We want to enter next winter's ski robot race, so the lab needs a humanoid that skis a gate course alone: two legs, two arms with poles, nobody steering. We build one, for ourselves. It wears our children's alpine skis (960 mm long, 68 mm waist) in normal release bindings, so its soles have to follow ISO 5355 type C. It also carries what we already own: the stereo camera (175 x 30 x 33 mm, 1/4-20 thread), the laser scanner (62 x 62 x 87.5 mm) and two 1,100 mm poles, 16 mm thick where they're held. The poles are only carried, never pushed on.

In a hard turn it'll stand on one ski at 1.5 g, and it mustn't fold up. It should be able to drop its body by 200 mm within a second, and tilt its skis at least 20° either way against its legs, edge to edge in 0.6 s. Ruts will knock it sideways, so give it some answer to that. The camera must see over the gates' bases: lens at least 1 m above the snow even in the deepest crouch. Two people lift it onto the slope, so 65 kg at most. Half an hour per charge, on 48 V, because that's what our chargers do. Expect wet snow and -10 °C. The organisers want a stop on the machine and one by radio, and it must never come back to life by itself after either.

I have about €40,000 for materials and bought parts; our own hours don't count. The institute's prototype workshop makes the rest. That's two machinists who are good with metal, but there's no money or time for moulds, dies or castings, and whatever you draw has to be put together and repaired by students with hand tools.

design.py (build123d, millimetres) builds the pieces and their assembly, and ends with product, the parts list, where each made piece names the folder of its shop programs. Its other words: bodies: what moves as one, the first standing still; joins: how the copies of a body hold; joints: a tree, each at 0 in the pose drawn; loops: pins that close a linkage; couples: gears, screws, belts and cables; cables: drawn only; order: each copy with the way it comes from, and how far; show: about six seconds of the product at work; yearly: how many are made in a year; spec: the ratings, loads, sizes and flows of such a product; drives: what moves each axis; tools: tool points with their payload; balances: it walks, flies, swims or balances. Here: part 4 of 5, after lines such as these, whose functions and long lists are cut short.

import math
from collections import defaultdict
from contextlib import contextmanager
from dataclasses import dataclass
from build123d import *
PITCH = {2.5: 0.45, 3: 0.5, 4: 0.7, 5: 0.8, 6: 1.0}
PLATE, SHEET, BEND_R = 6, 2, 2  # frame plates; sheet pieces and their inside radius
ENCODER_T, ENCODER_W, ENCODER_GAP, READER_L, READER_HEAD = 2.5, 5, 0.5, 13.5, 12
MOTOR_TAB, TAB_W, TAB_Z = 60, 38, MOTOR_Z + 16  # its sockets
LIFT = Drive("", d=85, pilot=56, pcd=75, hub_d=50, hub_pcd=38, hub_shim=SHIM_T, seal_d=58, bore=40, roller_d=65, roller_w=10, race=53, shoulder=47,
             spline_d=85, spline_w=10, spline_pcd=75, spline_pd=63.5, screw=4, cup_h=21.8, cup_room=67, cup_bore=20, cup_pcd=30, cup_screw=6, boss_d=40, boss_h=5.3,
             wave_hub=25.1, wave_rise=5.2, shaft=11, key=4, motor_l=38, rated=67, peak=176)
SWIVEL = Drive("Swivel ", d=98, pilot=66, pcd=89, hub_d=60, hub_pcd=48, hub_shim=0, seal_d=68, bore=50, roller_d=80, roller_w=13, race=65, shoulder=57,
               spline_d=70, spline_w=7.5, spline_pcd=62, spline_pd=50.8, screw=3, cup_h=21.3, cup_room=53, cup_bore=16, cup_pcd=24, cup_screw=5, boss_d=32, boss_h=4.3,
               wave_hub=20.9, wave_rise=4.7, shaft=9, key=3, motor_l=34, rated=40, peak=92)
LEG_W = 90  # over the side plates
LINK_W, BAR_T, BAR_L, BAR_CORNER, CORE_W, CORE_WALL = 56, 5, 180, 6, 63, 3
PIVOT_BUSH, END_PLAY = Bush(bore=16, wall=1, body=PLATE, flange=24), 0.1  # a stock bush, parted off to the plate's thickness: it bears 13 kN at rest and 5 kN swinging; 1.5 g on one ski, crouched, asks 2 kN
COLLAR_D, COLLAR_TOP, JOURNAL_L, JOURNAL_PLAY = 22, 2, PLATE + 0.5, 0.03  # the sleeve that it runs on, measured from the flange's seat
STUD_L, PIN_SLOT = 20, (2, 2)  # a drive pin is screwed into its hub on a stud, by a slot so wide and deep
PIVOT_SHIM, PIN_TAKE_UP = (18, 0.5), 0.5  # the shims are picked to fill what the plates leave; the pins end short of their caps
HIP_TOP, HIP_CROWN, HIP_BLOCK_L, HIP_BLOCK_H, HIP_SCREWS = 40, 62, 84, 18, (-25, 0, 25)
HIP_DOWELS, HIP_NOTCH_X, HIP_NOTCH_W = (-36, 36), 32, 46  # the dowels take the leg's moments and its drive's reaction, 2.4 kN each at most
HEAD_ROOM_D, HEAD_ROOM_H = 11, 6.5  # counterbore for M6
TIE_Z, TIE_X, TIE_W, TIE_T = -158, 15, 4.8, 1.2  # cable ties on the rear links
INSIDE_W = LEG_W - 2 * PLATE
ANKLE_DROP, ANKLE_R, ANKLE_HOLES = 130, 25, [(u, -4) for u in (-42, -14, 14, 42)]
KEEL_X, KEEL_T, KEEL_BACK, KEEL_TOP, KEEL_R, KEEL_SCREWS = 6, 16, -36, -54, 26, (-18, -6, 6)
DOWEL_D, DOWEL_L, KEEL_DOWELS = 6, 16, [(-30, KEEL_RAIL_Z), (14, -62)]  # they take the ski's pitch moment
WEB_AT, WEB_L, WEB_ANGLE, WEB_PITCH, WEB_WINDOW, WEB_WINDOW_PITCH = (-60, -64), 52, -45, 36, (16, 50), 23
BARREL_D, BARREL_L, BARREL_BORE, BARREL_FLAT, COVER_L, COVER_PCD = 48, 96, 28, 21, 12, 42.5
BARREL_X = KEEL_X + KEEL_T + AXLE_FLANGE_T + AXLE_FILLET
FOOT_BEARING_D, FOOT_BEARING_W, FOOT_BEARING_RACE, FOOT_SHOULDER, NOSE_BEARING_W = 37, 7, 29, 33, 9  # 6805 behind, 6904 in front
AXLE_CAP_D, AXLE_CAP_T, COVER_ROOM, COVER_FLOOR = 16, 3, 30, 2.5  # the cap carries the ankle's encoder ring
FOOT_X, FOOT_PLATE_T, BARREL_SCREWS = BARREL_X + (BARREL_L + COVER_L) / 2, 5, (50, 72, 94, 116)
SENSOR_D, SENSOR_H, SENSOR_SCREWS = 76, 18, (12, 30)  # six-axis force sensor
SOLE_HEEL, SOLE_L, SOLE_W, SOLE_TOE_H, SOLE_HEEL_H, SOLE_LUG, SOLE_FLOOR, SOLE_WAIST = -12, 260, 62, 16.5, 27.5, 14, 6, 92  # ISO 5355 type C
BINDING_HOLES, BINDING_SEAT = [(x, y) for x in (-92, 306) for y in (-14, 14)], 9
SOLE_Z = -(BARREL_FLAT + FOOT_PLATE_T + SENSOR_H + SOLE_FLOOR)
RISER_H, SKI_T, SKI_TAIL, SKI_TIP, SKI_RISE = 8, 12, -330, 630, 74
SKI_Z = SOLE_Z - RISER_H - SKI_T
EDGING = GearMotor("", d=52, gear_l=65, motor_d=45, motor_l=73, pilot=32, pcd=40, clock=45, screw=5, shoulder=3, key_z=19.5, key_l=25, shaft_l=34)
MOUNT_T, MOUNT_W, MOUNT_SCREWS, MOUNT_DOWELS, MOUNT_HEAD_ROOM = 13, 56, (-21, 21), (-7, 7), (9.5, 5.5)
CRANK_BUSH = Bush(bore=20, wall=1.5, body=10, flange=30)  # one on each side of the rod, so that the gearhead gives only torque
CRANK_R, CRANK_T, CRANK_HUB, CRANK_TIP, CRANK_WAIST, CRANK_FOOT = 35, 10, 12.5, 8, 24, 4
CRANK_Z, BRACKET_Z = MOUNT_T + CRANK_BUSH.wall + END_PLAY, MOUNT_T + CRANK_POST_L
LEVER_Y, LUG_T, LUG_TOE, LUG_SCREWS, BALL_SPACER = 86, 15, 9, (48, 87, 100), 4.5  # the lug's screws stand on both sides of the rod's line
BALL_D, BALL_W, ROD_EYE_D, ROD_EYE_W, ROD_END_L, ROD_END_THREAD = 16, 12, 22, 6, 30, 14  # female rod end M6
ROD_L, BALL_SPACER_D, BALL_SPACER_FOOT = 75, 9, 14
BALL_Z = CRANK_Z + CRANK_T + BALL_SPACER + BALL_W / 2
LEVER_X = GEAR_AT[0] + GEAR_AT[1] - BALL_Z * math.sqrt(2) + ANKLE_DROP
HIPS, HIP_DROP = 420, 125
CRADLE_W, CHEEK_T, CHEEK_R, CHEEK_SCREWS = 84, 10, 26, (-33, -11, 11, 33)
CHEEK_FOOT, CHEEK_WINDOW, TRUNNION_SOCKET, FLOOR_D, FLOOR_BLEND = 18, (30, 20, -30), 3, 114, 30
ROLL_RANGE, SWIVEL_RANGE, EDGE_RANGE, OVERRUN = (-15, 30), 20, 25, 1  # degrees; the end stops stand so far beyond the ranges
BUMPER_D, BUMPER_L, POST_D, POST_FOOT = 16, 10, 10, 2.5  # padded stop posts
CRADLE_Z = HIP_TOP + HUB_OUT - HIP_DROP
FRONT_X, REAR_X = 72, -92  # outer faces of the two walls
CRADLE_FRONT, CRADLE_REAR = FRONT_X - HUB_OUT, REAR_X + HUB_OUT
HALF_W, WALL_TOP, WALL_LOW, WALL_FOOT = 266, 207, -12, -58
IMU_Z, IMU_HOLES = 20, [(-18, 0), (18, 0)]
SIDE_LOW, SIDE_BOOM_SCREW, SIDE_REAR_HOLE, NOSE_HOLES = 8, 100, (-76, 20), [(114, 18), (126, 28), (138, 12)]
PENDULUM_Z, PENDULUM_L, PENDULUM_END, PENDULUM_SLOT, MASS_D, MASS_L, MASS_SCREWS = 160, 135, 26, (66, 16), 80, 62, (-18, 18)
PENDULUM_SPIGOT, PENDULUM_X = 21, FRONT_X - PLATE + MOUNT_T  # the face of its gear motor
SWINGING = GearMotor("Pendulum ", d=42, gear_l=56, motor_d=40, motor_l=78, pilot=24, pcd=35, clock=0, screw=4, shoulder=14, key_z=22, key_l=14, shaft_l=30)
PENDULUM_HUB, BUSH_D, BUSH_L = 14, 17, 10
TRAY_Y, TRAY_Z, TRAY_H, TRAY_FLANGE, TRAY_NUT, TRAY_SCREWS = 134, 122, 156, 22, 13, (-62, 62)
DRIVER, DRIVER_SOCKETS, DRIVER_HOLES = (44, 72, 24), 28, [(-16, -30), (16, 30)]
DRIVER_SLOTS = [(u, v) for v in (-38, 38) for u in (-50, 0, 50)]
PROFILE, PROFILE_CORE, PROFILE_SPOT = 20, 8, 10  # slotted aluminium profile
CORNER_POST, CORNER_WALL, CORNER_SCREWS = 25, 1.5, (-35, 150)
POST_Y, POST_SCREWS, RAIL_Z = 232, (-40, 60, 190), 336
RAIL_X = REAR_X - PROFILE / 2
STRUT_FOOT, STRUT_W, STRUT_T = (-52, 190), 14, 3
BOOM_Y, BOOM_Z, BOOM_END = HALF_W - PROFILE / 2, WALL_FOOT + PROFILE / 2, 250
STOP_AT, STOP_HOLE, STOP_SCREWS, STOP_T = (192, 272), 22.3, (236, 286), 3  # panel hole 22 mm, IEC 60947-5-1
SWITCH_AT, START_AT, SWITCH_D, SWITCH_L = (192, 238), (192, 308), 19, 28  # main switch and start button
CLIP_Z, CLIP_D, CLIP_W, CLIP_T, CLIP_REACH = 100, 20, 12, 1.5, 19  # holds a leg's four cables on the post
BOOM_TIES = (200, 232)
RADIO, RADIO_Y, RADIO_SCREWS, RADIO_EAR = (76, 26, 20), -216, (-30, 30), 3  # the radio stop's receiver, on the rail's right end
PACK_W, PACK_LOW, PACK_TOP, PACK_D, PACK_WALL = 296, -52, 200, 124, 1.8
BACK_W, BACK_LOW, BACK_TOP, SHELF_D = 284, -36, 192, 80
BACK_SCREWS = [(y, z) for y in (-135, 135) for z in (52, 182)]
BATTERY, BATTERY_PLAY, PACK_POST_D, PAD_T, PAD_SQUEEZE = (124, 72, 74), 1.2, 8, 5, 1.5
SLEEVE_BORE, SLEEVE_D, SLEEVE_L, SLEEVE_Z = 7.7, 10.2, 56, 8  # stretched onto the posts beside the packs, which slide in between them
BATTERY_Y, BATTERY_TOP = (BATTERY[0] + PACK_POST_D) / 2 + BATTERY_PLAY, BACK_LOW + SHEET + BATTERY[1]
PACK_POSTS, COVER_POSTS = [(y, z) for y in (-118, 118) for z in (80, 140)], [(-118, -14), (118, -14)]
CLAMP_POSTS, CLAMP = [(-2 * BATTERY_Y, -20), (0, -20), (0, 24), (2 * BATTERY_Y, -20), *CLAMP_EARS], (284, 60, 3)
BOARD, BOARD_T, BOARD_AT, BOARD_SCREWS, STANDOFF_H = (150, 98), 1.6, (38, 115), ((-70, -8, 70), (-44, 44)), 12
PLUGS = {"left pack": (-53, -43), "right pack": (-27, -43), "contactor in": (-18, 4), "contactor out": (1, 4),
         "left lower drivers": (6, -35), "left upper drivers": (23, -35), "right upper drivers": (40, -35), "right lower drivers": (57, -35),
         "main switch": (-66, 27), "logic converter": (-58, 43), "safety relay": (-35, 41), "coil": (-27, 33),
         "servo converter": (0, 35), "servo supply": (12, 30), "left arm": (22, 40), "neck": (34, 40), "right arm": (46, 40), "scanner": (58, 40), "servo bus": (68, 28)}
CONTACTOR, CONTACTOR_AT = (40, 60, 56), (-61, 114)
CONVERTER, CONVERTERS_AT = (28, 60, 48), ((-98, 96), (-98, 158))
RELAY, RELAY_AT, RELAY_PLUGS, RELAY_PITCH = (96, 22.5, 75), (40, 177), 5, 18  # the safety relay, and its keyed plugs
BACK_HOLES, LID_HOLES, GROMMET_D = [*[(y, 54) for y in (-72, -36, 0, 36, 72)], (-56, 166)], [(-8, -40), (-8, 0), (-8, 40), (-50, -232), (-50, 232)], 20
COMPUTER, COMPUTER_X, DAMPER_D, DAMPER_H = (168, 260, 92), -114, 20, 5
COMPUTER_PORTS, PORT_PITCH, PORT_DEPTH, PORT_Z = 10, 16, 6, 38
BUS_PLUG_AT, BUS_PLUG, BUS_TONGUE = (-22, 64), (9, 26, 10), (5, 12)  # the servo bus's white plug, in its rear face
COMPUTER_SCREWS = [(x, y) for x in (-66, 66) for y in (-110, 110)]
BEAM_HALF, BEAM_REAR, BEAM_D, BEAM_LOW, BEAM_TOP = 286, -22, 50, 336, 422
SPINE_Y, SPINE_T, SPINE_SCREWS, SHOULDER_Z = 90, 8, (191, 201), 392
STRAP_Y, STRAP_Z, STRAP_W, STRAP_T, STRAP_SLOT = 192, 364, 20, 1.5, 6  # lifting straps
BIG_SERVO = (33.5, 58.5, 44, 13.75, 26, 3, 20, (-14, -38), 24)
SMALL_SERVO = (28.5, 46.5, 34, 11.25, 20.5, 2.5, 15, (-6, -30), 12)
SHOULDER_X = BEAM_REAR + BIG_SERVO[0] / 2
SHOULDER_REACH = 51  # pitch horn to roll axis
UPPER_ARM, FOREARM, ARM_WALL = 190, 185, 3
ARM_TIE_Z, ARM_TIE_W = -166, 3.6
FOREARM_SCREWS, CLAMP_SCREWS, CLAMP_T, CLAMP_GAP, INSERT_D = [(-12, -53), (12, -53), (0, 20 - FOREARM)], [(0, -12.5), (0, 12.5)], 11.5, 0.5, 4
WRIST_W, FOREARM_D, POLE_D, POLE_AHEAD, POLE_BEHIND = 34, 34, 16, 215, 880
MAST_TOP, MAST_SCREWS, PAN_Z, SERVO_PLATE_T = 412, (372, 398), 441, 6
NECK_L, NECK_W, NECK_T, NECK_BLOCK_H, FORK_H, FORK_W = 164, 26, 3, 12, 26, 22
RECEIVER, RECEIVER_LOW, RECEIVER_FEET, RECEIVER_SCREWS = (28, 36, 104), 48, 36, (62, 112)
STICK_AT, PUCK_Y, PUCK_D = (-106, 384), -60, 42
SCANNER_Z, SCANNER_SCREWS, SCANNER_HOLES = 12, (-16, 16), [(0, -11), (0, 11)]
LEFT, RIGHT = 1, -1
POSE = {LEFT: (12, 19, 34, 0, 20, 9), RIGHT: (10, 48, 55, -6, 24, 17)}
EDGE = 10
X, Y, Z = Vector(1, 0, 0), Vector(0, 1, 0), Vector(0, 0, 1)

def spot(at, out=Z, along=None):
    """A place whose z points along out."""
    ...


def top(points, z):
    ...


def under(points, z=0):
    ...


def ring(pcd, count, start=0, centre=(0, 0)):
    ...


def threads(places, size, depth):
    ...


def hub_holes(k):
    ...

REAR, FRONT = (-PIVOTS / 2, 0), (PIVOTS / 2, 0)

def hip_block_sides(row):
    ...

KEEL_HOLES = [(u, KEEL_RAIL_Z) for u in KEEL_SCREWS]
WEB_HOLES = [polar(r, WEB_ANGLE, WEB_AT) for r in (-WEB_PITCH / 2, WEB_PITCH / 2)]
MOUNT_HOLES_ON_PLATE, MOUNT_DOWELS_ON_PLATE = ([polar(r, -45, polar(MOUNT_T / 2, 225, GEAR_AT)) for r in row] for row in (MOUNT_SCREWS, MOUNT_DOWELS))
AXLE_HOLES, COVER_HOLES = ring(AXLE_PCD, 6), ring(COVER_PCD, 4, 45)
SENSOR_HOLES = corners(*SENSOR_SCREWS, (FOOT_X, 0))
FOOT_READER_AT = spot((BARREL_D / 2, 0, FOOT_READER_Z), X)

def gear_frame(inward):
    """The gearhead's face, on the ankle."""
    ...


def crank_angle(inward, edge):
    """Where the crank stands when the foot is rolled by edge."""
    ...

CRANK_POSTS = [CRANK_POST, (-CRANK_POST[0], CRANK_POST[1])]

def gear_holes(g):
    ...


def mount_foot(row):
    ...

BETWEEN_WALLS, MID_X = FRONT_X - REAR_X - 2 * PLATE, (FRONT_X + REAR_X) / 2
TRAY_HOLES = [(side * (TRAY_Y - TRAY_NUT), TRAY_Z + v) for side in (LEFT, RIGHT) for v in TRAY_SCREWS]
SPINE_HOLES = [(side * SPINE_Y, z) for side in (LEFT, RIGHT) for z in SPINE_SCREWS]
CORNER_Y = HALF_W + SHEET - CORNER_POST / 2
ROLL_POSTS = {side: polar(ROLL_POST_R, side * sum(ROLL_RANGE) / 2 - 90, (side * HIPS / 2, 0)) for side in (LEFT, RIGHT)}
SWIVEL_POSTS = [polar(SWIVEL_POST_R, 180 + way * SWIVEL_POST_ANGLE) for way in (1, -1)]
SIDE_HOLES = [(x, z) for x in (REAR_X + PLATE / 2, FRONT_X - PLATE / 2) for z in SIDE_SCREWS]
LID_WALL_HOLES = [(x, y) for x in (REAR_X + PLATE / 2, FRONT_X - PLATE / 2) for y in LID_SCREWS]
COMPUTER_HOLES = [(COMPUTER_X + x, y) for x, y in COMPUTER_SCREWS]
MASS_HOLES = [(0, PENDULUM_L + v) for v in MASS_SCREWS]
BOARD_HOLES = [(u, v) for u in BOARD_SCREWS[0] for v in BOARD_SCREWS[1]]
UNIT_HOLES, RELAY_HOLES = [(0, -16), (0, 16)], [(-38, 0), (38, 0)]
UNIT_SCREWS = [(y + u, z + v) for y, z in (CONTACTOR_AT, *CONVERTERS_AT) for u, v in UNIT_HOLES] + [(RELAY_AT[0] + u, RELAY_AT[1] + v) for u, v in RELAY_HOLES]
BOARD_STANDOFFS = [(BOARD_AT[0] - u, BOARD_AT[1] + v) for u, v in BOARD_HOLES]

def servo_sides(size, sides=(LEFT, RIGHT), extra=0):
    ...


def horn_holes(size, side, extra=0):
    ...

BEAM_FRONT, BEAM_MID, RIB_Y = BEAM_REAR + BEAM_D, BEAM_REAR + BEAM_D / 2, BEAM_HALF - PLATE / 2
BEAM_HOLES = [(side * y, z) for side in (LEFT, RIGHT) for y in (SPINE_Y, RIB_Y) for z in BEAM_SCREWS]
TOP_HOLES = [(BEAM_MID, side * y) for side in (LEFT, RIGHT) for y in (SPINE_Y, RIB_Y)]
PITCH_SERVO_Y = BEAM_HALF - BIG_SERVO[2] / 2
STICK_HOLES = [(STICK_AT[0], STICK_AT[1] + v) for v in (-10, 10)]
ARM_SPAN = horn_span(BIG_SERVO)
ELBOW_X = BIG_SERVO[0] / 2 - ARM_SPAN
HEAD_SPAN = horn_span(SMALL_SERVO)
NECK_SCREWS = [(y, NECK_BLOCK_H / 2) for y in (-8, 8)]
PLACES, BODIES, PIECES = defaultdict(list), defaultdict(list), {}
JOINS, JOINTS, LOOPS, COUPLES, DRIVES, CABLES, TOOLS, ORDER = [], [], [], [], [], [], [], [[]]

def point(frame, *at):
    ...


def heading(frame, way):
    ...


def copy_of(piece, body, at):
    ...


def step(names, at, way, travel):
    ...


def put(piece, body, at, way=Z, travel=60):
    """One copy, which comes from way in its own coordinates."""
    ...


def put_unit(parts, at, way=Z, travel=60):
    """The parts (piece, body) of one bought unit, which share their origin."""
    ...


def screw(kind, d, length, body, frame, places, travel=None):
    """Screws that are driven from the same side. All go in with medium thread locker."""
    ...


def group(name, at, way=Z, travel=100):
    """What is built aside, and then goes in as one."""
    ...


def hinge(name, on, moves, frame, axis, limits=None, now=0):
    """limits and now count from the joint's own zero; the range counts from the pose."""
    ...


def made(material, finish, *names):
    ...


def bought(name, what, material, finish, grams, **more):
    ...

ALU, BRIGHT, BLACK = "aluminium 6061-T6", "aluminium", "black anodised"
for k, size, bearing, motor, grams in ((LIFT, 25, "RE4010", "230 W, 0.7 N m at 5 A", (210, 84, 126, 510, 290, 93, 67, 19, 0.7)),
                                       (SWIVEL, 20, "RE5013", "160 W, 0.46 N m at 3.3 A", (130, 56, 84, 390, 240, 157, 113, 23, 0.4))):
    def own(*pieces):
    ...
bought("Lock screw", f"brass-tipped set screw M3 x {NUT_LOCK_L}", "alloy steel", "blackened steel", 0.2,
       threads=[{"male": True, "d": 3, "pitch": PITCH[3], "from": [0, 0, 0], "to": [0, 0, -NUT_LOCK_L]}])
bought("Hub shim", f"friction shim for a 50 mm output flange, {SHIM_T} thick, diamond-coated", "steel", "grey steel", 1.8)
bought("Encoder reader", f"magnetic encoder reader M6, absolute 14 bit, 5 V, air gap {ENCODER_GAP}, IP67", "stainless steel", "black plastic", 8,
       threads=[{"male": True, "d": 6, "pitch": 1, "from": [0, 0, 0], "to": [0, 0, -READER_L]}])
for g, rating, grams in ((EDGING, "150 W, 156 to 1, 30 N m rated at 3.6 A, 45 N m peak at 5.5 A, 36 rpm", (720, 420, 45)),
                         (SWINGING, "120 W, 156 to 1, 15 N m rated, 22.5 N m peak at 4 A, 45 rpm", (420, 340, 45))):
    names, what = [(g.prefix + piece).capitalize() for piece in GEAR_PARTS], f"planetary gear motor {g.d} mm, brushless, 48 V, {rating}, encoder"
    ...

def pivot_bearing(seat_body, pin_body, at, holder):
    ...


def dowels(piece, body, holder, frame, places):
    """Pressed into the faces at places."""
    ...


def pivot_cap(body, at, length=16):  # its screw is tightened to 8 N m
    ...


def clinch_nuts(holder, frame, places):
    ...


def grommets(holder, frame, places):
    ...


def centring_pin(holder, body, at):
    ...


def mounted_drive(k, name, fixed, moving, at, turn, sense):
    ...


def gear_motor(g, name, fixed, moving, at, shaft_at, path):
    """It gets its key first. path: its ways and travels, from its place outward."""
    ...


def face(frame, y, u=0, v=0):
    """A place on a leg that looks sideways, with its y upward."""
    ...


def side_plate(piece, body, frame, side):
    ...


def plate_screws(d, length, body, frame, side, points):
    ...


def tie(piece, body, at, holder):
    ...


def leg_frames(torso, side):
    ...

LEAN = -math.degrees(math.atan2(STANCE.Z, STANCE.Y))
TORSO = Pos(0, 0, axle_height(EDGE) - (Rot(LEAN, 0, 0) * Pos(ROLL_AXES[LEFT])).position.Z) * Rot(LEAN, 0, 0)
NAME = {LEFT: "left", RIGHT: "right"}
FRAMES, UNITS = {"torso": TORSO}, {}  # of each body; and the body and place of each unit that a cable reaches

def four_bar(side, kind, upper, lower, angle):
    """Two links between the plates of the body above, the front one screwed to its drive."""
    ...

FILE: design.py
def ankle_and_foot(side):
    n, inward = NAME[side], -side
    ankle, foot, crank, rod = (f"{n} {part}" for part in ("ankle", "foot", "crank", "rod"))
    frame, edge = FRAMES[ankle], EDGE - LEAN - side * POSE[side][0]
    at = FRAMES[foot] = frame * Pos(0, 0, -ANKLE_DROP) * Rot(edge, 0, 0)
    gear, barrel, sole = frame * gear_frame(inward), at * spot((BARREL_X, 0, 0), X, Y), at * Pos(0, 0, SOLE_Z)
    with group(ankle, frame, -Z, 60):
        keel = put("Keel", ankle, frame)
        dowels("Keel dowel", ankle, keel, frame, [spot((u, way * INSIDE_W / 2, v), Y * way) for way in (LEFT, RIGHT) for u, v in KEEL_DOWELS])
        put("Foot axle", ankle, frame * spot((KEEL_X + KEEL_T, 0, -ANKLE_DROP), X, Y), Z, 20)
        screw("Sunk", 5, 25, ankle, frame, [spot((KEEL_X, u, v - ANKLE_DROP), -X) for u, v in AXLE_HOLES], 50)
        with group(ankle + " inner plate", frame, Y * inward, 20):
            side_plate(f"{n.title()} inner ankle plate", ankle, frame, inward)
            with group(n + " gear mount", gear, Y, 20):
                mount = put("Gear mount", ankle, gear)
                JOINS.append([put("Crank bush", ankle, gear * Pos(0, 0, MOUNT_T), Z, 20), mount, "press"])
                dowels("Mount dowel", ankle, mount, gear, mount_foot(MOUNT_DOWELS))
            screw("Sunk", 5, 16, ankle, frame, [spot((u, inward * INSIDE_W / 2, v), Y * side) for u, v in MOUNT_HOLES_ON_PLATE])
        put("Ankle web", ankle, frame * Pos(WEB_AT[0], 0, WEB_AT[1]) * Rot(0, -WEB_ANGLE, 0) * Pos(0, 0, -PLATE / 2), -Z, 30)
        side_plate(f"{n.title()} outer ankle plate", ankle, frame, side)
        for way in (LEFT, RIGHT):
            plate_screws(5, 16, ankle, frame, way, KEEL_HOLES)
            plate_screws(3, 12, ankle, frame, way, WEB_HOLES)
        with group(foot, at, X, 150):
            housing = put("Foot barrel", foot, barrel)
            for kind, z, way in (("Foot", 0, -Z), ("Nose", BARREL_L - NOSE_BEARING_W, Z)):
                outer, _ = put_unit([(kind + " bearing outer", foot), (kind + " bearing inner", ankle)], barrel * Pos(0, 0, z), way, 15)
                JOINS.append([outer, housing, "press"])
            low = -BARREL_FLAT - FOOT_PLATE_T
            put(f"{n.title()} foot plate", foot, at * Pos(0, 0, low), -Z, 20)
            lug = put("Rod lug", foot, at * spot((0, inward * LEVER_Y + LUG_T / 2, 0), -Y, X), Y, 30)
            screw("Sunk", 5, 12, foot, at, under([(x, 0) for x in BARREL_SCREWS], low))
            screw("Sunk", 5, 14, foot, at, under([(x, inward * LEVER_Y) for x in LUG_SCREWS], low))
        nose = at * spot((BARREL_X + BARREL_L, 0, 0), X, Y * inward)
        with group(n + " axle cap", nose, Z, 15):
            cap = put("Axle cap", ankle, nose)
            JOINS.append([put("Ankle encoder ring", ankle, nose * Pos(0, 0, AXLE_CAP_T), Z, 10), cap, "glue"])
        screw("Sunk", 6, 18, ankle, nose, [Pos(0, 0, AXLE_CAP_T + ENCODER_W)])
        put("Barrel cover", foot, nose, Z, 20)
        screw("Cap", 2.5, 20, foot, nose, top(COVER_HOLES, COVER_L))
        UNITS[n + " ankle reader"] = foot, nose * FOOT_READER_AT
        put("Encoder reader", *UNITS[n + " ankle reader"], Z, 20)
        with group(n + " ski", at, -Z, 110):
            put("Sole", foot, sole)
            put("Force sensor", foot, sole * Pos(0, 0, SOLE_FLOOR), Z, 30)
            screw("Sunk", 4, 12, foot, sole, under(SENSOR_HOLES))
            put("Binding rail", foot, sole, -Z, 20)
            put("Ski", foot, at * Pos(0, 0, SKI_Z), -Z, 90)
            put("Binding toe", foot, sole, X, 50)
            put_unit([("Binding heel", foot), ("Heel lever", foot)], sole, -X, 100)
            screw("Cap", 5, 25, foot, sole, top(BINDING_HOLES, BINDING_SEAT), 110)
        screw("Cap", 4, 12, foot, at, top(SENSOR_HOLES, -BARREL_FLAT), 55)
    for u, _ in (REAR, FRONT):
        for way in (LEFT, RIGHT):
            put("Ankle spacer", ankle, face(frame, way * CORE_W / 2, u), X * -way * math.copysign(1, u), 45)
        put("Pivot pin", ankle, face(frame, side, u) * Pos(0, 0, -1), Z, 100)
        for way in (LEFT, RIGHT):
            pivot_cap(ankle, face(frame, way * LEG_W / 2, u))
    turned = gear * Rot(0, 0, crank_angle(inward, edge))
    case, shaft = gear_motor(EDGING, f"{n} edging", ankle, crank, gear, turned, ((-Z, 38), (Y, 140)))
    screw("Cap", EDGING.screw, 16, ankle, gear, top(gear_holes(EDGING), MOUNT_T - MOUNT_HEAD_ROOM[1]), 40)
    put(f"{n.title()} crank", crank, turned, Z, 34)
    for place in top(CRANK_POSTS, MOUNT_T):
        put("Crank post", ankle, gear * place, Z, 10)
    with group(n + " crank bracket", gear, Z, 15):
        bracket = put("Crank bracket", ankle, gear * Pos(0, 0, BRACKET_Z))
        JOINS.append([put("Crank bush", ankle, gear * spot((0, 0, BRACKET_Z), -Z), Z, 20), bracket, "press"])
    screw("Cap", 5, 50, ankle, gear, top(CRANK_POSTS, BRACKET_Z + CRANK_BUSH.body))
    ends = [turned * Pos(0, CRANK_R, BALL_Z), at * spot((LEVER_X, inward * LEVER_Y, 0), (1, 0, 1))]
    line, bore = (ends[1].position - ends[0].position).normalized(), Vector(heading(ends[0], Z))  # both rod ends are locked in one plane, which suits the level foot
    with group(rod, frame, Y * inward, 40):
        middle = (ends[0].position + ends[1].position) / 2
        put("Threaded rod", rod, spot(middle + line * ROD_L / 2, line))
        for end, body, way in zip(ends, (crank, foot), (line, -line)):
            eye = spot(end.position, bore - way * bore.dot(way), way)
            put("Nut M6", rod, eye * spot((ROD_END_L, 0, 0), X), -Z, 20)
            step([copy_of("Rod end", rod, eye), copy_of("Rod ball", body, end)], eye, -X, 20)
    for end, body in zip(ends, (crank, foot)):
        low = end * spot((0, 0, -BALL_W / 2), -Z)
        put("Ball spacer", body, low, Vector(heading(low.inverse() * frame, Y * inward)).cross(Z).cross(-Z), 20)
        put("Ball spacer", body, end * Pos(0, 0, BALL_W / 2), Z, 12)
        screw("Cap", 6, 30, body, end, [Pos(0, 0, BALL_W / 2 + BALL_SPACER)])
    hinge(f"{n} edging", ankle, foot, at, X, (-EDGE_RANGE, EDGE_RANGE), edge)
    hinge(crank, ankle, crank, gear, Z)
    JOINTS.append({"name": rod, "type": "ball", "on": crank, "moves": rod, "at": point(ends[0], 0, 0, 0), "axis": heading(ends[0], Z)})
    LOOPS.append({"between": [rod, foot], "type": "ball", "at": point(ends[1], 0, 0, 0), "axis": heading(ends[1], Z)})
    # Crank and lever gear the motor down by 1.7 under a level foot, and by 1.38 at least. On one ski the edge asks 35 N m at 1 g, and 52 N m at 1.5 g
    DRIVES.append({"joint": f"{n} edging", "by": [case, shaft], "rated": 41, "peak": 62, "speed": 120, "brake": False})


def stop_post(body, at):
    """A post with its bumper on a plate's face, z = 0."""
    with group(f"stop post {len(PLACES['Stop post']) + 1}", at, Z, 15):
        post = put("Stop post", body, at)
        bumper = put("Bumper", body, at * Pos(0, 0, POST_FOOT), Z, 15)
    screw("Sunk", 6, 16, body, at, under([(0, 0)], -PLATE))
    JOINS.append([bumper, post, "press"])
    return bumper


def leg(side):
    n = NAME[side]
    yoke, hip, knee, ankle = (f"{n} {part}" for part in ("cradle", "hip", "knee", "ankle"))
    at = FRAMES[yoke]
    with group(yoke, at, -Z, 130):
        put("Cradle floor", yoke, at * Pos(0, 0, CRADLE_Z - PLATE))
        for place in under(SWIVEL_POSTS, CRADLE_Z - PLATE):
            stop_post(yoke, at * place)
        mounted_drive(SWIVEL, f"{n} hip swivel", yoke, hip, at * spot((0, 0, CRADLE_Z), Z, X * -side), 0, 1)
        put("Rear cheek", yoke, at * spot((CRADLE_REAR + CHEEK_T, 0, 0), -X, -Y), Y, 20)
        screw("Sunk", 5, 16, yoke, at, under([(CRADLE_REAR + CHEEK_T / 2, y) for y in CHEEK_SCREWS], CRADLE_Z - PLATE))
        block = FRAMES[hip] * Pos(0, 0, HIP_TOP)
        with group(hip + " block", block, -Z, 20):
            holder = put("Hip block", hip, block)
            centring_pin(holder, hip, block)
            dowels("Hip dowel", hip, holder, block, hip_block_sides(HIP_DOWELS))
        screw("Cap", 6, 20, hip, block, under(hub_holes(SWIVEL), HEAD_ROOM_H - HIP_BLOCK_H))
    screw("Sunk", 5, 16, yoke, at, under([(CRADLE_FRONT - CHEEK_T / 2, y) for y in CHEEK_SCREWS], CRADLE_Z - PLATE))
    back = at * spot((CRADLE_REAR, 0, 0), -X)
    put("Pivot shim", yoke, back, X * side, 60)
    put("Trunnion", yoke, back * Pos(0, 0, PIN_TAKE_UP - TRUNNION_SOCKET), Z, 20)
    pivot_cap(yoke, back * Pos(0, 0, PIVOT_SHIM[1] + COLLAR_TOP + JOURNAL_L), 25)
    stop_post("torso", TORSO * spot((REAR_X + PLATE, *ROLL_POSTS[side]), X))
    hinge(f"{n} hip swivel", yoke, hip, FRAMES[hip], Z, (-SWIVEL_RANGE, SWIVEL_RANGE))
    four_bar(side, "Thigh", hip, knee, POSE[side][1])
    four_bar(side, "Shin", knee, ankle, POSE[side][2])
    ankle_and_foot(side)


def ahead(x, frame=TORSO):
    """An upright plane that looks forward, with u along y and v along z."""
    return frame * spot((x, 0, 0), X, Y)


def abeam(y):
    """An upright plane that looks to the right, with u along x and v along z."""
    return TORSO * spot((0, y, 0), -Y, X)


def pendulum():
    gear = TORSO * spot((PENDULUM_X, 0, PENDULUM_Z), -X, Y)
    arm_at = gear * Pos(0, 0, SWINGING.shoulder)
    with group("pendulum mount", gear, -Z, 20):
        mount = put("Pendulum mount", "torso", gear)
        JOINS.append([put("Gear bush", "torso", gear * Pos(0, 0, MOUNT_T - BUSH_L), Z, 20), mount, "press"])
    case, shaft = gear_motor(SWINGING, "pendulum", "torso", "pendulum", gear, gear, [(-Z, 45)])
    screw("Sunk", SWINGING.screw, 20, "torso", gear, top(gear_holes(SWINGING), MOUNT_T), 40)
    with group("pendulum", arm_at, Z, 20):
        put("Pendulum arm", "pendulum", arm_at)
        put("Pendulum mass", "pendulum", arm_at * spot((0, PENDULUM_L, CHEEK_T), -Z), -Z, 20)
        screw("Sunk", 6, 20, "pendulum", arm_at, under(MASS_HOLES))
    screw("Set", 4, 8, "pendulum", arm_at, [spot((0, -PENDULUM_HUB, CHEEK_T / 2), -Y)], 9)
    hinge("pendulum", "torso", "pendulum", arm_at, -Z, (-35, 35))
    DRIVES.append({"joint": "pendulum", "by": [case, shaft], "rated": 15, "peak": 22.5, "speed": 180, "brake": False})


def pelvis():
    front, rear = ahead(FRONT_X - PLATE), TORSO * spot((REAR_X + PLATE, 0, 0), -X, -Y)
    put("Front wall", "torso", front)
    for side in (LEFT, RIGHT):
        n, yoke = NAME[side], NAME[side] + " cradle"
        FRAMES.update(zip((yoke, n + " hip", n + " knee", n + " ankle"), leg_frames(TORSO, side)))
        mounted_drive(LIFT, n + " hip roll", "torso", yoke, front * Pos(side * HIPS / 2, 0, PLATE), side * POSE[side][0], side)
        hinge(n + " hip roll", "torso", yoke, FRAMES[yoke], X * side, ROLL_RANGE, POSE[side][0])
        put("Boom", "torso", TORSO * spot((0, side * BOOM_Y, BOOM_Z), X, Y), Z, 120)
        screw("Sunk", 5, 16, "torso", front, under([(side * BOOM_Y, BOOM_Z)]))
        cheek_at = ahead(CRADLE_FRONT - CHEEK_T, FRAMES[yoke])
        with group(yoke + " cheek", cheek_at, -Z, 20):
            centring_pin(put("Front cheek", yoke, cheek_at), yoke, cheek_at * Pos(0, 0, CHEEK_T))
        screw("Sunk", 6, 18, yoke, cheek_at, under(hub_holes(LIFT)))
    pendulum()
    put("Inertial unit", "torso", front * Pos(0, IMU_Z, PLATE), Z, 20)
    screw("Cap", 3, 8, "torso", front * Pos(0, IMU_Z, PLATE), top(IMU_HOLES, 3))
    for side in (LEFT, RIGHT):
        put("Spine", "torso", abeam(side * SPINE_Y + SPINE_T / 2), -X, 30)
        tray = TORSO * spot((MID_X, side * TRAY_Y, TRAY_Z), Y * -side, X)
        with group(NAME[side] + " drivers", tray, -X, 30):
            holder = put("Driver tray", "torso", tray)
            clinch_nuts(holder, tray, [spot((way * (BETWEEN_WALLS / 2 - SHEET), v, TRAY_NUT), X * -way) for way in (1, -1) for v in TRAY_SCREWS])
            for u, v in DRIVER_SLOTS[:6 if side == LEFT else 5]:
                put("Motor driver", "torso", tray * Pos(u, v, 0), -Z, 30)
                screw("Button", 3, 8, "torso", tray * Pos(u, v, 0), top(DRIVER_HOLES, SHEET))
    with group("rear wall", rear, Z, 30):
        wall = put("Rear wall", "torso", rear)
        for side in (LEFT, RIGHT):
            pivot_bearing("torso", NAME[side] + " cradle", TORSO * spot((REAR_X + PLATE, side * HIPS / 2, 0), X), wall)
    for at in (front, rear):
        screw("Sunk", 4, 16, "torso", at, top(SPINE_HOLES, PLATE))
        screw("Sunk", 4, 12, "torso", at, top(TRAY_HOLES, PLATE))


def pack():
    back = ahead(REAR_X)
    inside = back * Pos(0, 0, -SHEET)
    with group("power unit", back, -Z, 30):
        sheet = put("Back sheet", "torso", back)
        grommets(sheet, back, top(BACK_HOLES, 0))
        for piece, (y, z) in (("Contactor", CONTACTOR_AT), ("Converter", CONVERTERS_AT[0]), ("Converter", CONVERTERS_AT[1]), ("Safety relay", RELAY_AT)):
            put(piece, "torso", inside * Pos(y, z, 0), -Z, 30)
        for piece, points in (("Pack post", PACK_POSTS), ("Clamp post", CLAMP_POSTS)):
            for at in under(points):
                post = put(piece, "torso", inside * at, Z, 30)
                if at.position.Y < BATTERY_TOP + PACK_POST_D:
                    JOINS.append([put("Post sleeve", "torso", inside * at * Pos(0, 0, SLEEVE_Z), Z, PACK_D), post, "press"])
        screw("Button", 4, 8, "torso", back, top([*UNIT_SCREWS, *PACK_POSTS, *CLAMP_POSTS], 0))
        for at in top(BOARD_STANDOFFS, 0):
            put("Standoff", "torso", inside * at, -Z, 20)
        screw("Button", 3, 6, "torso", back, top(BOARD_STANDOFFS, 0))
        board = inside * spot((*BOARD_AT, -STANDOFF_H), -Z, -X)
        UNITS["board"] = "torso", board
        put("Power board", "torso", board, Z, 30)
        screw("Button", 3, 6, "torso", board, top(BOARD_HOLES, BOARD_T))
    screw("Button", 4, 8, "torso", inside, under(BACK_SCREWS))
    for side in (LEFT, RIGHT):
        put("Battery", "torso", inside * Pos(side * BATTERY_Y, BACK_LOW + SHEET + BATTERY[1] / 2, 0), -Z, 90)
    clamp = inside * Pos(0, 0, PAD_SQUEEZE - BATTERY[2] - PAD_T)
    with group("battery clamp", clamp, -Z, 40):
        JOINS.append([put("Battery clamp", "torso", clamp * Pos(0, 0, -CLAMP[2])), put("Battery pad", "torso", clamp, Z, 10), "glue"])
        for at in under(COVER_POSTS, -CLAMP[2]):
            put("Cover post", "torso", clamp * at, Z, 30)
        screw("Button", 4, 10, "torso", clamp, top(COVER_POSTS, 0))
    screw("Button", 4, 10, "torso", clamp, under(CLAMP_POSTS, -CLAMP[2]))
    put("Pack cover", "torso", back * Pos(0, 0, -PACK_D), -Z, 130)
    screw("Button", 4, 8, "torso", back, under(PACK_POSTS + COVER_POSTS, -PACK_D))


def servo(kind, name, fixed, moving, at, horn_at, way, travel=40):
    case, horn = step([copy_of(kind + " servo", fixed, at), copy_of(kind + " servo horn", moving, horn_at)], at, way, travel)
    UNITS[name] = fixed, at
    rated, peak, speed = (2.1, 10.6, 150) if kind == "Arm" else (0.8, 4.1, 200)
    DRIVES.append({"joint": name, "by": [case, horn], "rated": rated, "peak": peak, "speed": speed, "brake": False})
    return case


def shoulder_frame(side):
    return TORSO * Pos(SHOULDER_X, side * (PITCH_SERVO_Y + ARM_SPAN), SHOULDER_Z) * Rot(0, -POSE[side][3], 0)


PUSH_SWITCHES = ("Main switch", "Switch nut"), ("Start button", "Start nut")


def upper_body():
    lid = TORSO * Pos(0, 0, WALL_TOP)
    for side in (LEFT, RIGHT):
        put("Side plate", "torso", abeam(side * (HALF_W + SHEET / 2) + SHEET / 2), Z * -side, 20)
        screw("Button", 3, 8, "torso", TORSO, [spot((x, side * (HALF_W + SHEET), z), Y * side) for x, z in SIDE_HOLES])
        screw("Button", 5, 16, "torso", TORSO, [spot((SIDE_BOOM_SCREW, side * (HALF_W + SHEET), BOOM_Z), Y * side)])
    with group("lid", lid, Z, 260):
        sheet = put("Lid", "torso", lid)
        grommets(sheet, lid, top(LID_HOLES, SHEET))
        clinch_nuts(sheet, lid, [spot((STRUT_FOOT[0], side * HALF_W, STRUT_FOOT[1] - WALL_TOP), Y * -side) for side in (LEFT, RIGHT)])
        for at in top(COMPUTER_HOLES, SHEET):
            put("Damper", "torso", lid * at, Z, 10)
        deck = lid * Pos(COMPUTER_X, 0, SHEET + DAMPER_H)
        computer, _ = put_unit([("Computer", "torso"), ("Port panel", "torso")], deck, Z, 20)
        screw("Button", 4, 12, "torso", lid, under(COMPUTER_HOLES))
        UNITS["bus plug"] = "torso", deck * spot((-COMPUTER[0] / 2, *BUS_PLUG_AT), -X, -Y)
        JOINS.append([put("Bus plug", *UNITS["bus plug"], Z, 10), computer, "press"])
    screw("Button", 3, 8, "torso", lid, top(LID_WALL_HOLES, SHEET))
    back = ahead(BEAM_REAR - SHEET)
    with group("shoulder beam", back, -Z, 70):
        plate = put("Beam rear plate", "torso", back)
        put_unit([("Mirroring stick", "torso"), ("Stick plug", "torso")], back, -Z, 20)
        screw("Button", 3, 8, "torso", back, top(STICK_HOLES, SHEET))
        for side in (LEFT, RIGHT):
            at = TORSO * spot((SHOULDER_X, side * PITCH_SERVO_Y, SHOULDER_Z), Y * side, Z)
            horn = shoulder_frame(side) * spot((0, -side * ARM_SPAN, 0), Y * side, X) * Rot(0, 0, 45)
            servo("Arm", NAME[side] + " shoulder pitch", "torso", NAME[side] + " shoulder", at, horn, Y * side)
            screw("Button", 2.5, 6, "torso", at, servo_sides(BIG_SERVO, [-side], SHEET))
            put("Beam rib", "torso", abeam(side * RIB_Y + PLATE / 2), X, 50)
        screw("Button", 3, 8, "torso", back, under([p for p in BEAM_HOLES if abs(p[0]) == RIB_Y]))
    screw("Button", 3, 8, "torso", back, under([p for p in BEAM_HOLES if abs(p[0]) == SPINE_Y]))
    put("Beam front plate", "torso", ahead(BEAM_FRONT), Z, 20)
    screw("Button", 3, 8, "torso", ahead(BEAM_FRONT), top(BEAM_HOLES, SHEET))
    crown = TORSO * Pos(0, 0, BEAM_TOP)
    with group("beam top", crown, Z, 20):
        put("Beam top plate", "torso", crown)
        put("Satellite antenna", "torso", crown * Pos(BEAM_MID, PUCK_Y, SHEET), Z, 20)
        screw("Button", 4, 8, "torso", crown, under([(BEAM_MID, PUCK_Y)]))
    screw("Button", 3, 8, "torso", crown, top(TOP_HOLES, SHEET))
    for side, colour in ((LEFT, "orange"), (RIGHT, "red")):
        tie("Lifting strap " + colour, "torso", TORSO * Pos(0, side * STRAP_Y, 0), plate)
        put("Post", "torso", TORSO * Pos(RAIL_X, side * POST_Y, 0), -X, 30)
        screw("Button", 5, 20, "torso", ahead(RAIL_X - PROFILE_CORE / 2), under([(side * POST_Y, z) for z in POST_SCREWS]))
        clip = UNITS[NAME[side] + " clip"] = "torso", TORSO * spot((REAR_X - PROFILE, side * POST_Y, CLIP_Z), -X, Y * -side)
        put("Cable clip", *clip, Z, 20)
        screw("Button", 5, 16, *clip, [Pos(0, 0, 2 * CLIP_T)])
        put("Corner post", "torso", TORSO * Pos(REAR_X - CORNER_POST / 2, side * CORNER_Y, 0), -X, 30)
        screw("Button", 4, 8, "torso", ahead(REAR_X - CORNER_WALL), under([(side * CORNER_Y, z) for z in CORNER_SCREWS]), 40)
    stop = ahead(REAR_X - PROFILE - STOP_T)
    with group("stop button", stop, -Z, 60):
        put("Stop plate", "torso", stop)
        put("Stop button", "torso", stop * under([STOP_AT])[0], Z, 20)
        put("Stop contacts", "torso", stop * under([STOP_AT])[0], -Z, 20)
        for (switch, nut), at in zip(PUSH_SWITCHES, under([SWITCH_AT, START_AT])):
            put(switch, "torso", stop * at, Z, 40)
            put(nut, "torso", stop * at, -Z, 40)
    screw("Button", 5, 16, "torso", stop, under([(POST_Y, z) for z in STOP_SCREWS]))
    with group("rail", TORSO, Z, 30):
        put("Rail", "torso", TORSO * spot((RAIL_X, 0, RAIL_Z), Y, Z))
        put("Mast", "torso", TORSO * Pos(RAIL_X, 0, 0), Z, 20)
        screw("Button", 5, 25, "torso", TORSO, under([(RAIL_X, 0)], RAIL_Z - PROFILE_CORE / 2))
        radio = UNITS["radio stop"] = "torso", TORSO * spot((REAR_X - PROFILE, RADIO_Y, RAIL_Z), -X, -Y)
        put("Radio stop", *radio, Z, 20)
        screw("Button", 5, 16, *radio, top([(u, 0) for u in RADIO_SCREWS], RADIO_EAR), 40)
        head()
    screw("Button", 5, 25, "torso", TORSO, top([(RAIL_X, side * POST_Y) for side in (LEFT, RIGHT)], RAIL_Z + PROFILE_CORE / 2))
    for side in (LEFT, RIGHT):
        y = HALF_W + SHEET + STRUT_T
        put("Strut", "torso", abeam(side * (y - STRUT_T / 2) + STRUT_T / 2), Z * -side, 20)
        screw("Button", 5, 12, "torso", TORSO, [spot((RAIL_X, side * y, RAIL_Z), Y * side)])
        screw("Button", 4, 8, "torso", TORSO, [spot((STRUT_FOOT[0], side * y, STRUT_FOOT[1]), Y * side)])


def tilt_fork(body, axis, load):
    """The fork on a tilt servo's horn and idler, with the camera or the scanner on it."""
    deck = axis * Pos(0, 0, FORK_H)
    with group(body, axis, Z, 50):
        put("Tilt fork", body, deck * spot((0, 0, 0), -Z, X))
        put(load, body, deck, Z, 20)
        if load == "Camera":
            put("Camera screw", body, deck * spot((0, 0, -SHEET), -Z), Z, 45)
        else:
            screw("Button", 3, 6, body, deck, under(SCANNER_HOLES, -SHEET), 45)
    for side in (1, -1):
        screw("Button", 2.5, 6, body, axis * spot((0, 0, 0), Y, Z), horn_holes(SMALL_SERVO, side, SHEET))


def head():
    half, plate = SMALL_SERVO[0] / 2, ahead(RAIL_X + PROFILE / 2)
    pan = TORSO * Pos(RAIL_X + PROFILE / 2 + SERVO_PLATE_T + half, 0, PAN_Z)
    neck = FRAMES["neck"] = pan * Pos(0, 0, HEAD_SPAN)
    tilt = FRAMES["head"] = neck * Pos(0, 0, NECK_L)
    put("Mast plate", "torso", plate, Z, 20)
    screw("Button", 5, 20, "torso", plate, top([(0, z) for z in MAST_SCREWS], SERVO_PLATE_T))
    servo("Head", "neck pan", "torso", "neck", pan * Rot(0, 0, -90), pan, Y)
    screw("Button", 2.5, 10, "torso", pan * Rot(0, 0, -90), servo_sides(SMALL_SERVO, [-1], SERVO_PLATE_T))
    put("Neck block", "neck", neck, Z, 20)
    screw("Cap", 2.5, 16, "neck", neck, top(ring(SMALL_SERVO[6], 4), NECK_BLOCK_H))
    at = tilt * spot((0, 0, 0), Y, Z)
    with group("receiver", neck, -X, 50):
        put("Neck plate", "neck", ahead(-half - NECK_T, neck))
        servo("Head", "neck tilt", "neck", "head", at, at, Y)
        screw("Button", 2.5, 6, "neck", at, servo_sides(SMALL_SERVO, [-1], NECK_T))
        put("Receiver", "neck", neck * Pos(-half - NECK_T, 0, 0), -X, 20)
        screw("Button", 3, 8, "neck", ahead(-half, neck), top([(0, z) for z in RECEIVER_SCREWS], 0))
    put("Neck plate", "neck", ahead(half, neck), Z, 20)
    screw("Button", 2.5, 6, "neck", at, servo_sides(SMALL_SERVO, [1], NECK_T))
    for way in (1, -1):
        screw("Button", 3, 8, "neck", neck, [spot((way * (half + NECK_T), y, z), X * way) for y, z in NECK_SCREWS])
    tilt_fork("head", tilt, "Camera")
    hinge("neck pan", "torso", "neck", pan, Z, (-80, 80))
    hinge("neck tilt", "neck", "head", tilt, Y, (-35, 35))


def scanner():
    plate = ahead(BOOM_END + PROFILE)
    tilt = FRAMES["scanner"] = TORSO * Pos(BOOM_END + PROFILE + SERVO_PLATE_T + SMALL_SERVO[0] / 2, 0, SCANNER_Z)
    at = tilt * spot((0, 0, 0), Y, Z)
    put("Cross bar", "torso", TORSO * spot((BOOM_END + PROFILE / 2, 0, BOOM_Z), Y, X), X, 20)
    screw("Button", 5, 25, "torso", plate, top([(side * BOOM_Y, BOOM_Z) for side in (LEFT, RIGHT)], (PROFILE_CORE - PROFILE) / 2))
    for x in BOOM_TIES:
        tie("Boom tie", "torso", TORSO * spot((x, -BOOM_Y, BOOM_Z), X, Y), "Boom-2")
    with group("scanner unit", plate, Z, 40):
        put("Scanner plate", "torso", plate)
        servo("Head", "scanner tilt", "torso", "scanner", at, at, Y)
        screw("Button", 2.5, 10, "torso", at, servo_sides(SMALL_SERVO, [-1], SERVO_PLATE_T))
        tilt_fork("scanner", tilt, "Scanner")
    screw("Button", 5, 20, "torso", plate, top([(y, BOOM_Z) for y in SCANNER_SCREWS], SERVO_PLATE_T))
    hinge("scanner tilt", "torso", "scanner", tilt, Y, (-30, 30))

def arm(side):
    n, (pitch, roll, bend) = NAME[side], POSE[side][3:]
    shoulder, upper, fore = (f"{n} {part}" for part in ("shoulder", "upper arm", "forearm"))
    root = FRAMES[shoulder] = shoulder_frame(side)
    at = FRAMES[upper] = root * Pos(0, side * SHOULDER_REACH, 0) * Rot(side * roll, 0, 0)
    elbow = at * Pos(ELBOW_X, 0, -UPPER_ARM)
    lower = FRAMES[fore] = elbow * Rot(0, -bend, 0)
    bracket, case, horn = root * spot((0, 0, 0), Y * side, X), root * spot((0, side * SHOULDER_REACH, 0), X, Y * side), at * spot((0, 0, 0), X, Y)
    put("Shoulder bracket", shoulder, bracket, Z, 20)
    screw("Button", 2.5, 6, shoulder, bracket, top(ring(BIG_SERVO[6], 4, 45), SHEET), 50)
    servo("Arm", n + " shoulder roll", shoulder, upper, case, horn, X, 50)
    for way in (1, -1):
        screw("Button", 2.5, 6, shoulder, case, servo_sides(BIG_SERVO, [way], SHEET))
    with group(n + " arm", at, Y * side, 60):
        put("Upper arm plate", upper, at * spot((-ARM_SPAN - SHEET * (side == LEFT), 0, 0), X * side, Y * side))
        joint, axle = elbow * spot((0, 0, 0), Y, -Z), lower * spot((0, 0, 0), Y, X)
        elbow_servo = servo("Arm", n + " elbow", upper, fore, joint, axle, -Y)
        screw("Button", 2.5, 6, upper, joint, servo_sides(BIG_SERVO, [1], SHEET))
        put(n.title() + " upper arm", upper, at, X, 70)
        screw("Button", 2.5, 6, upper, joint, servo_sides(BIG_SERVO, [-1], ARM_WALL))
        tie("Arm tie", upper, at * Pos(0, 0, ARM_TIE_Z), elbow_servo)
        with group(fore, lower, -Z, 50):
            shell = put("Forearm", fore, lower)
            for place in [spot((-FOREARM_D / 2, y, z), -X) for y, z in FOREARM_SCREWS] + under(CLAMP_SCREWS, CLAMP_GAP - FOREARM):
                JOINS.append([put("Insert M3", fore, lower * place, Z, 12), shell, "press"])  # knurled and heat-set
            put("Forearm plate", fore, ahead(-FOREARM_D / 2 - SHEET, lower), -Z, 20)
            screw("Button", 3, 8, fore, ahead(-FOREARM_D / 2 - SHEET, lower), under(FOREARM_SCREWS))
            hand = lower * Pos(0, 0, -FOREARM)
            pole = put_unit([(piece, fore) for piece in ("Pole tube", "Pole grip", "Pole shaft")], hand * spot((0, 0, 0), X, Z), -X, 30)[0]
            put("Pole clamp", fore, hand, -Z, 20)
            screw("Cap", 3, 18, fore, hand, under(CLAMP_SCREWS, -CLAMP_T))
        for way in (1, -1):
            screw("Button", 2.5, 6, fore, axle, horn_holes(BIG_SERVO, way, ARM_WALL))
    screw("Button", 2.5, 6, upper, horn, horn_holes(BIG_SERVO, 1, ARM_WALL))
    screw("Button", 2.5, 6, upper, horn, horn_holes(BIG_SERVO, -1, SHEET))
    hinge(n + " shoulder pitch", "torso", shoulder, root, -Y, (-90, 90), pitch)
    hinge(n + " shoulder roll", shoulder, upper, at, X * side, (0, 60), roll)
    hinge(n + " elbow", upper, fore, elbow, -Y, (0, 110), bend)
    TOOLS.append({"on": pole, "at": point(hand, 0, 0, 0), "payload_kg": 0})  # it carries only its pole


pelvis()
leg(LEFT)
leg(RIGHT)
upper_body()
pack()
scanner()
arm(LEFT)
arm(RIGHT)

# ---------------------------------------------------------------- what each piece is
SHEET_ALU = "aluminium 5052-H32"
made(ALU, BLACK, "Thigh bar", "Thigh drive bar", "Thigh access bar", "Shin bar", "Shin drive bar", "Shin access bar", "Front wall", "Rear wall", "Spine", "Crank bracket")
made(ALU, BRIGHT, "Thigh core", "Shin core", "Hip block", "Brace", "Outer knee plate", "Inner knee plate", "Eye spacer", "Hip spacer", "Ankle spacer", "Pivot cap", "Axle cap", "Barrel cover",
     *[f"{side} {piece} plate" for side in ("Left", "Right") for piece in ("inner hip", "outer hip", "inner ankle", "outer ankle", "foot")],
     "Ankle web", "Keel", "Foot barrel", "Rod lug", "Gear mount", "Sole", "Front cheek", "Rear cheek", "Cradle floor", "Beam rib", "Neck block", "Pack post", "Clamp post", "Cover post",
     "Stop plate", "Mast plate", "Neck plate", "Scanner plate", "Pendulum mount")
made("aluminium 7075-T6", BRIGHT, "Foot axle")
made("aluminium 7075-T6", BLACK, "Left crank", "Right crank", "Crank post", "Pendulum arm")
made("aluminium 6063-T6", BRIGHT, "Rail", "Boom", "Mast", "Corner post")
made("aluminium 6063-T6", BLACK, "Post", "Cross bar")
made("stainless steel 303", "stainless steel", "Pivot pin", "Drive pin", "Pivot sleeve", "Trunnion", "Centring pin", "Stop post")
made("alloy steel 42CrMo4", "zinc steel", "Ball spacer")
made("free-cutting steel 11SMnPb30", "zinc steel", "Pendulum mass")
made(SHEET_ALU, BRIGHT, "Side plate", "Driver tray", "Back sheet", "Battery clamp", "Strut", "Shoulder bracket")
made(SHEET_ALU, "#75777c anodised", "Upper arm plate", "Forearm plate")
made(SHEET_ALU, BLACK, "Lid", "Beam front plate", "Beam rear plate", "Beam top plate", "Tilt fork")
made("PETG", "black plastic", "Pack cover", "Left upper arm", "Right upper arm", "Forearm", "Pole clamp")
made("rubber EPDM", "black rubber", "Stop pad")
made("foam", "black rubber", "Battery pad")
made("FR4", "green", "Power board")
for colour, tint in (("orange", "#e8791e"), ("red", "#c8202c")):
    bought("Lifting strap " + colour, f"{colour} webbing 20 mm, 5 kN, tied in a loop", "webbing", tint + " cloth", 10, flexible=True)
PIECES.update({"Clinch nut": {"bought": "CLINCH M4"}, "Insert M3": {"bought": "INSERT M3x6"}, "Nut M6": {"bought": "ISO4032 M6"}, "Threaded rod": {"bought": f"ROD M6x{ROD_L}"},
               "Foot bearing outer": {"bought": "BEARING 6805"}, "Foot bearing inner": {"bought": "BEARING 6805"},
               **{where + " dowel": {"bought": f"ISO2338 {DOWEL_D}x{DOWEL_L}"} for where in ("Keel", "Hip", "Mount")}})
NOSE_BEARING = "ball bearing 6904-2RS, 20 x 37 x 9"
bought("Nose bearing outer", NOSE_BEARING, "bearing steel", "bright steel", 25)
bought("Nose bearing inner", NOSE_BEARING, "bearing steel", "bright steel", 12)
bought("Ankle encoder ring", "magnetic encoder ring 16 x 20 x 5, absolute", "steel and ferrite", "dark grey plastic", 3)
bought("Pivot shim", "shim ring DIN 988, 12 x 18 x 0.5 (0.1 to 1 as needed)", "stainless steel", "stainless steel", 0.6)
bought("Bumper", "polyurethane buffer sleeve 10 x 16 x 10, 90 Shore A", "TPU", "black rubber", 1.5)
bought("Drive stud", f"threaded stud DIN 976 M6 x {STUD_L}, class 10.9", "alloy steel", "zinc steel", 3.6,
       threads=[{"male": True, "d": 6, "pitch": PITCH[6], "from": [0, 0, 0], "to": [0, 0, -STUD_L]}])
bought("Pivot bush", PIVOT_BUSH.name, "mild steel strip with sintered bronze and PTFE lining", "tin-plated steel", 4.2)
bought("Crank bush", CRANK_BUSH.name, "mild steel strip with sintered bronze and PTFE lining", "tin-plated steel", 12)
bought("Gear bush", "wrapped composite bush 15 x 17 x 10", "steel with bronze and PTFE lining", "zinc steel", 3.8)
ROD_END = "female rod end M6, bore 6, ball 16, high-misalignment, tilts 30 deg"
bought("Rod end", ROD_END, "stainless steel", "blackened steel", 20, threads=threads([spot((ROD_END_L, 0, 0), X)], 6, ROD_END_THREAD))
bought("Rod ball", ROD_END, "bearing steel", "chrome", 5)
bought("Force sensor", "six-axis force and torque sensor 76 x 18, 1500 N, 120 N m, bears 400 N m, 24 V, CAN, through socket", "aluminium", "aluminium", 200,
       threads=threads(top(SENSOR_HOLES, SENSOR_H) + under(SENSOR_HOLES), 4, 8.5))
bought("Ski", "children's carving ski 960 mm, 102-68-92, steel edges, threaded inserts", "wood laminate", "#174a7c plastic", 780, threads=threads(top(BINDING_HOLES, SKI_T), 5, 10))
bought("Binding rail", "junior binding riser plate", "PA6-GF30", "grey plastic", 140)
bought("Binding toe", "junior alpine binding, toe piece, for ISO 5355 type C soles", "PA6-GF30", "black plastic", 190)
HEEL = "junior alpine binding, heel piece, for ISO 5355 type C soles"
bought("Binding heel", HEEL, "PA6-GF30", "black plastic", 260)
bought("Heel lever", HEEL, "PA6-GF30", "light grey plastic", 15)
POLE = "telescopic ski pole 1100 mm"
bought("Pole tube", POLE, "aluminium", "#b4231c paint", 70)
bought("Pole grip", POLE, "TPE", "black rubber", 55)
bought("Pole shaft", POLE, "aluminium", "black paint", 85)
for kind, size, what, grams in (("Arm", BIG_SERVO, "bus servo 33.5 x 58.5 x 44, 12 V, 10.6 N m stall, 272 to 1, absolute encoder, RS-485", 150),
                                ("Head", SMALL_SERVO, "bus servo 28.5 x 46.5 x 34, 12 V, 4.1 N m stall, 353 to 1, absolute encoder, RS-485", 74)):
    bought(kind + " servo", what, "aluminium", "black paint", grams, threads=threads(servo_sides(size), 2.5, 5))
    bought(kind + " servo horn", what, "aluminium", "aluminium", grams // 10, threads=threads(horn_holes(size, 1) + horn_holes(size, -1), 2.5, 5))
bought("Motor driver", "brushless servo driver 48 V (75 V at most), 10 A continuous, 20 A peak, through sockets 25 A, CANopen, enable input, 24 V sensor supply limited to 0.5 A, "
       "conformally coated against snow, shorts the windings when disabled or unpowered", "aluminium", "dark grey paint", 70, threads=threads(top(DRIVER_HOLES, 0), 3, 8))
bought("Battery", "lithium battery pack 48 V 5 Ah, 60 A peak, with protection board, thermistor, shrouded SB50 socket and pull handle", "lithium cells", "#2c4f8f plastic", 1303)
bought("Contactor", "sealed DC contactor 48 V coil, 100 A, with coil suppressor, precharge and mirror contact", "PBT", "black plastic", 160, threads=threads(top(UNIT_HOLES, 0), 4, 8))
bought("Safety relay", "safety relay 24 to 60 V DC, two channels with cross-short detection, monitored manual start, feedback loop, 2 NO 6 A and a signal contact, ISO 13849 category 4",
       "PC", "yellow plastic", 190, threads=threads(top(RELAY_HOLES, 0), 4, 8))
bought("Converter", "DC-DC converter 48 V (75 V at most) to 12 V, limited to 25 A, potted", "aluminium", "aluminium", 150, threads=threads(top(UNIT_HOLES, 0), 4, 8))
PC = "compact computer, quad-core processor and graphics card, 12 V, 180 W, CAN, RS-485, USB, Ethernet, isolated input and watchdog contact, in a splash-proof case IP54 with hooded louvres"
bought("Computer", PC, "steel", "black paint", 1900, threads=threads(under(COMPUTER_SCREWS), 4, 8))
bought("Port panel", PC, "steel", "zinc steel", 20)
bought("Bus plug", "angled RS-485 plug, keyed, with sealing boot", "PVC", "white plastic", 4)
bought("Cable tie", "cable tie 4.8 x 200, weatherproof", "PA6", "black plastic", 1.2)
bought("Boom tie", "cable tie 4.8 x 160, weatherproof", "PA6", "black plastic", 1)
bought("Arm tie", "cable tie 3.6 x 200, weatherproof", "PA6", "white plastic", 0.8)
bought("Cable clip", f"P-clip for {CLIP_D} mm, 12 wide, for an M5 screw", "PA6", "black plastic", 2)
bought("Post sleeve", f"silicone sleeve {SLEEVE_BORE} x {SLEEVE_D}, {SLEEVE_L} long", "silicone", "black rubber", 3)
bought("Damper", "rubber washer 4.5 x 20 x 5", "rubber NR", "black rubber", 2)
bought("Grommet", "push-in cable grommet 20 x 15 for 2 mm sheet", "rubber EPDM", "black rubber", 1.5)
bought("Standoff", "brass hexagon spacer M3, 12 long, tapped through", "brass", "brass", 1.9, threads=threads(top([(0, 0)], 0), 3, STANDOFF_H))
STOP = "emergency stop switch, 22 mm hole, mushroom head, latching, 2 NC, 48 V DC 2 A"
bought("Stop button", STOP, "PA6", "red plastic", 28, threads=[{"male": True, "d": 22, "pitch": 1.5, "from": [0, 0, 0], "to": [0, 0, -13]}])
bought("Stop contacts", STOP + ", contact block", "PA6", "grey plastic", 28, threads=[{"male": False, "d": 22, "pitch": 1.5, "from": [0, 0, -STOP_T], "to": [0, 0, -STOP_T - 13]}])
for (switch, nut), what in zip(PUSH_SWITCHES, ("latching push switch, 19 mm hole, on-off, 48 V DC 15 A, IP67", "momentary push button, 19 mm hole, flush, 1 NO, 48 V DC 2 A, IP67")):
    bought(switch, what, "aluminium", "black anodised", 22, threads=[{"male": True, "d": SWITCH_D, "pitch": 1, "from": [0, 0, 0], "to": [0, 0, -14]}])
    bought(nut, what + ", nut", "brass", "zinc steel", 3, threads=[{"male": False, "d": SWITCH_D, "pitch": 1, "from": [0, 0, -STOP_T], "to": [0, 0, -STOP_T - 3]}])
bought("Radio stop", "wireless emergency stop receiver, 48 V, its two contacts open at the handset's button or when the link is lost, IP67", "ABS", "white plastic", 45)
bought("Inertial unit", "inertial sensor 44 x 36 x 11, 5 V, USB", "aluminium", "black paint", 20)
STICK = "wireless screen-mirroring stick, HDMI, 5 V"
bought("Mirroring stick", STICK, "ABS", "#1f4f9e plastic", 35, threads=threads(top(STICK_HOLES, 0), 3, 7))
bought("Stick plug", STICK, "steel", "zinc steel", 8)
bought("Satellite antenna", "active satellite antenna 42 mm", "ABS", "black plastic", 40, threads=threads(under([(0, 0)]), 4, 8))
bought("Receiver", "satellite receiver with radio link and whip antenna, 5 V, USB", "ABS", "black plastic", 110, threads=threads([spot((0, 0, z), X) for z in RECEIVER_SCREWS], 3, 7))
bought("Camera", "stereo camera 175 x 30 x 33, 5 V, 380 mA, USB 3", "aluminium", "aluminium", 159, threads=threads(under([(0, 0)]), 6.35, 8))
bought("Camera screw", "button head screw 1/4-20 x 8", "steel", "zinc steel", 4, threads=[{"male": True, "d": 6.35, "pitch": 1.27, "from": [0, 0, 0], "to": [0, 0, -8]}])
bought("Scanner", "planar laser scanner 62 x 62 x 87.5, 30 m, 12 V, 700 mA, Ethernet", "PC", "black plastic", 300, threads=threads(under(SCANNER_HOLES), 3, 6))


# ---------------------------------------------------------------- cables
def via(body, *at, way=None):
    """A cable's point on a body, or on a unit by the unit's name, in its own coordinates."""
    body, frame = UNITS.get(body) or (body, FRAMES[body])
    return body, Vector(point(frame, *at)), way and Vector(heading(frame, way))


def inside(*at, way=None):
    return via("torso", *at, way=way)


def cable(d, colour, *stops):
    """Where a point has no direction, the cable runs midway between its two neighbours."""
    runs = [(b[1] - a[1]).normalized() for a, b in zip(stops, stops[1:])]
    ways = [stop[2] or (before + after).normalized() for stop, before, after in zip(stops, runs[:1] + runs, runs + runs[-1:])]
    CABLES.append({"d": d, "finish": "black rubber" if colour == "black" else colour + " plastic", "through": [[body, [round(v, 2) for v in at], [round(v, 3) for v in way]] for (body, at, _), way in zip(stops, ways)]})


def plug(name, way=1, u=0):
    """A cable's two points at the power board: on it, and clear of its parts."""
    return [via("board", PLUGS[name][0] + u, PLUGS[name][1], z, way=Z * way) for z in (BOARD_T, PLUG_H)][::way]


def back_hole(k, u, v, way=1):
    return [inside(REAR_X + x * way, BACK_HOLES[k][0] + u, BACK_HOLES[k][1] + v, way=X * way) for x in (-6, 6)]


def lid_hole(k, u, v, way=1):
    return [inside(LID_HOLES[k][0] + u, LID_HOLES[k][1] + v, WALL_TOP + z * way, way=Z * way) for z in (-4, 4)]


def port(k, way=1):
    return inside(COMPUTER_X + COMPUTER[0] / 2 - PORT_DEPTH, PORT_PITCH * (k - (COMPUTER_PORTS - 1) / 2), WALL_TOP + SHEET + DAMPER_H + PORT_Z, way=X * way)


def relay(k):
    """A cable's end at the safety relay; its plugs count from the right."""
    return inside(REAR_X - SHEET - RELAY[2], RELAY_AT[0] + RELAY_PITCH * (k - (RELAY_PLUGS - 1) / 2), RELAY_AT[1] - 4, way=X)


def driver(side, column, row, socket, u=0, way=1):
    """column: 0 is the rear; row: 1 is the upper; socket: MOTOR_SOCKET or BUS_SOCKET."""
    x, z = DRIVER_SLOTS[column][0], abs(DRIVER_SLOTS[0][1]) + socket * DRIVER_SOCKETS
    return inside(MID_X + x + u, side * (TRAY_Y + DRIVER[2]), TRAY_Z + row * z, way=Y * side * way)


def tab_top(name, u=10):
    return via(name, u, MOTOR_TAB - 1, TAB_Z, way=-Y)


def tab_side(name, way):
    return via(name, way * TAB_W / 2, MOTOR_TAB - 7, TAB_Z, way=X * -way)


def gear_socket(g, name):
    return via(name, 0, g.motor_d / 2 + 2, g.end + 2, way=Z)


def tail(name, size, z=0, way=-1):
    return via(name, size[3] - size[1], 0, z, way=X * -way)


def tied(link, side, x, d):
    return via(link, -x, -side * (CORE_W / 2 + BAR_T + d / 2), TIE_Z, way=-Z)


def clipped(side, k):
    return via(NAME[side] + " clip", CLIP_REACH + CLIP_PLACES[k][0], 0, CLIP_D / 2 + CLIP_T + CLIP_PLACES[k][1], way=Y * -side)


def on_boom(y):
    return [inside(x, y - BOOM_Y, BOOM_Z + PROFILE / 2 + 2.6, way=X) for x in BOOM_TIES]
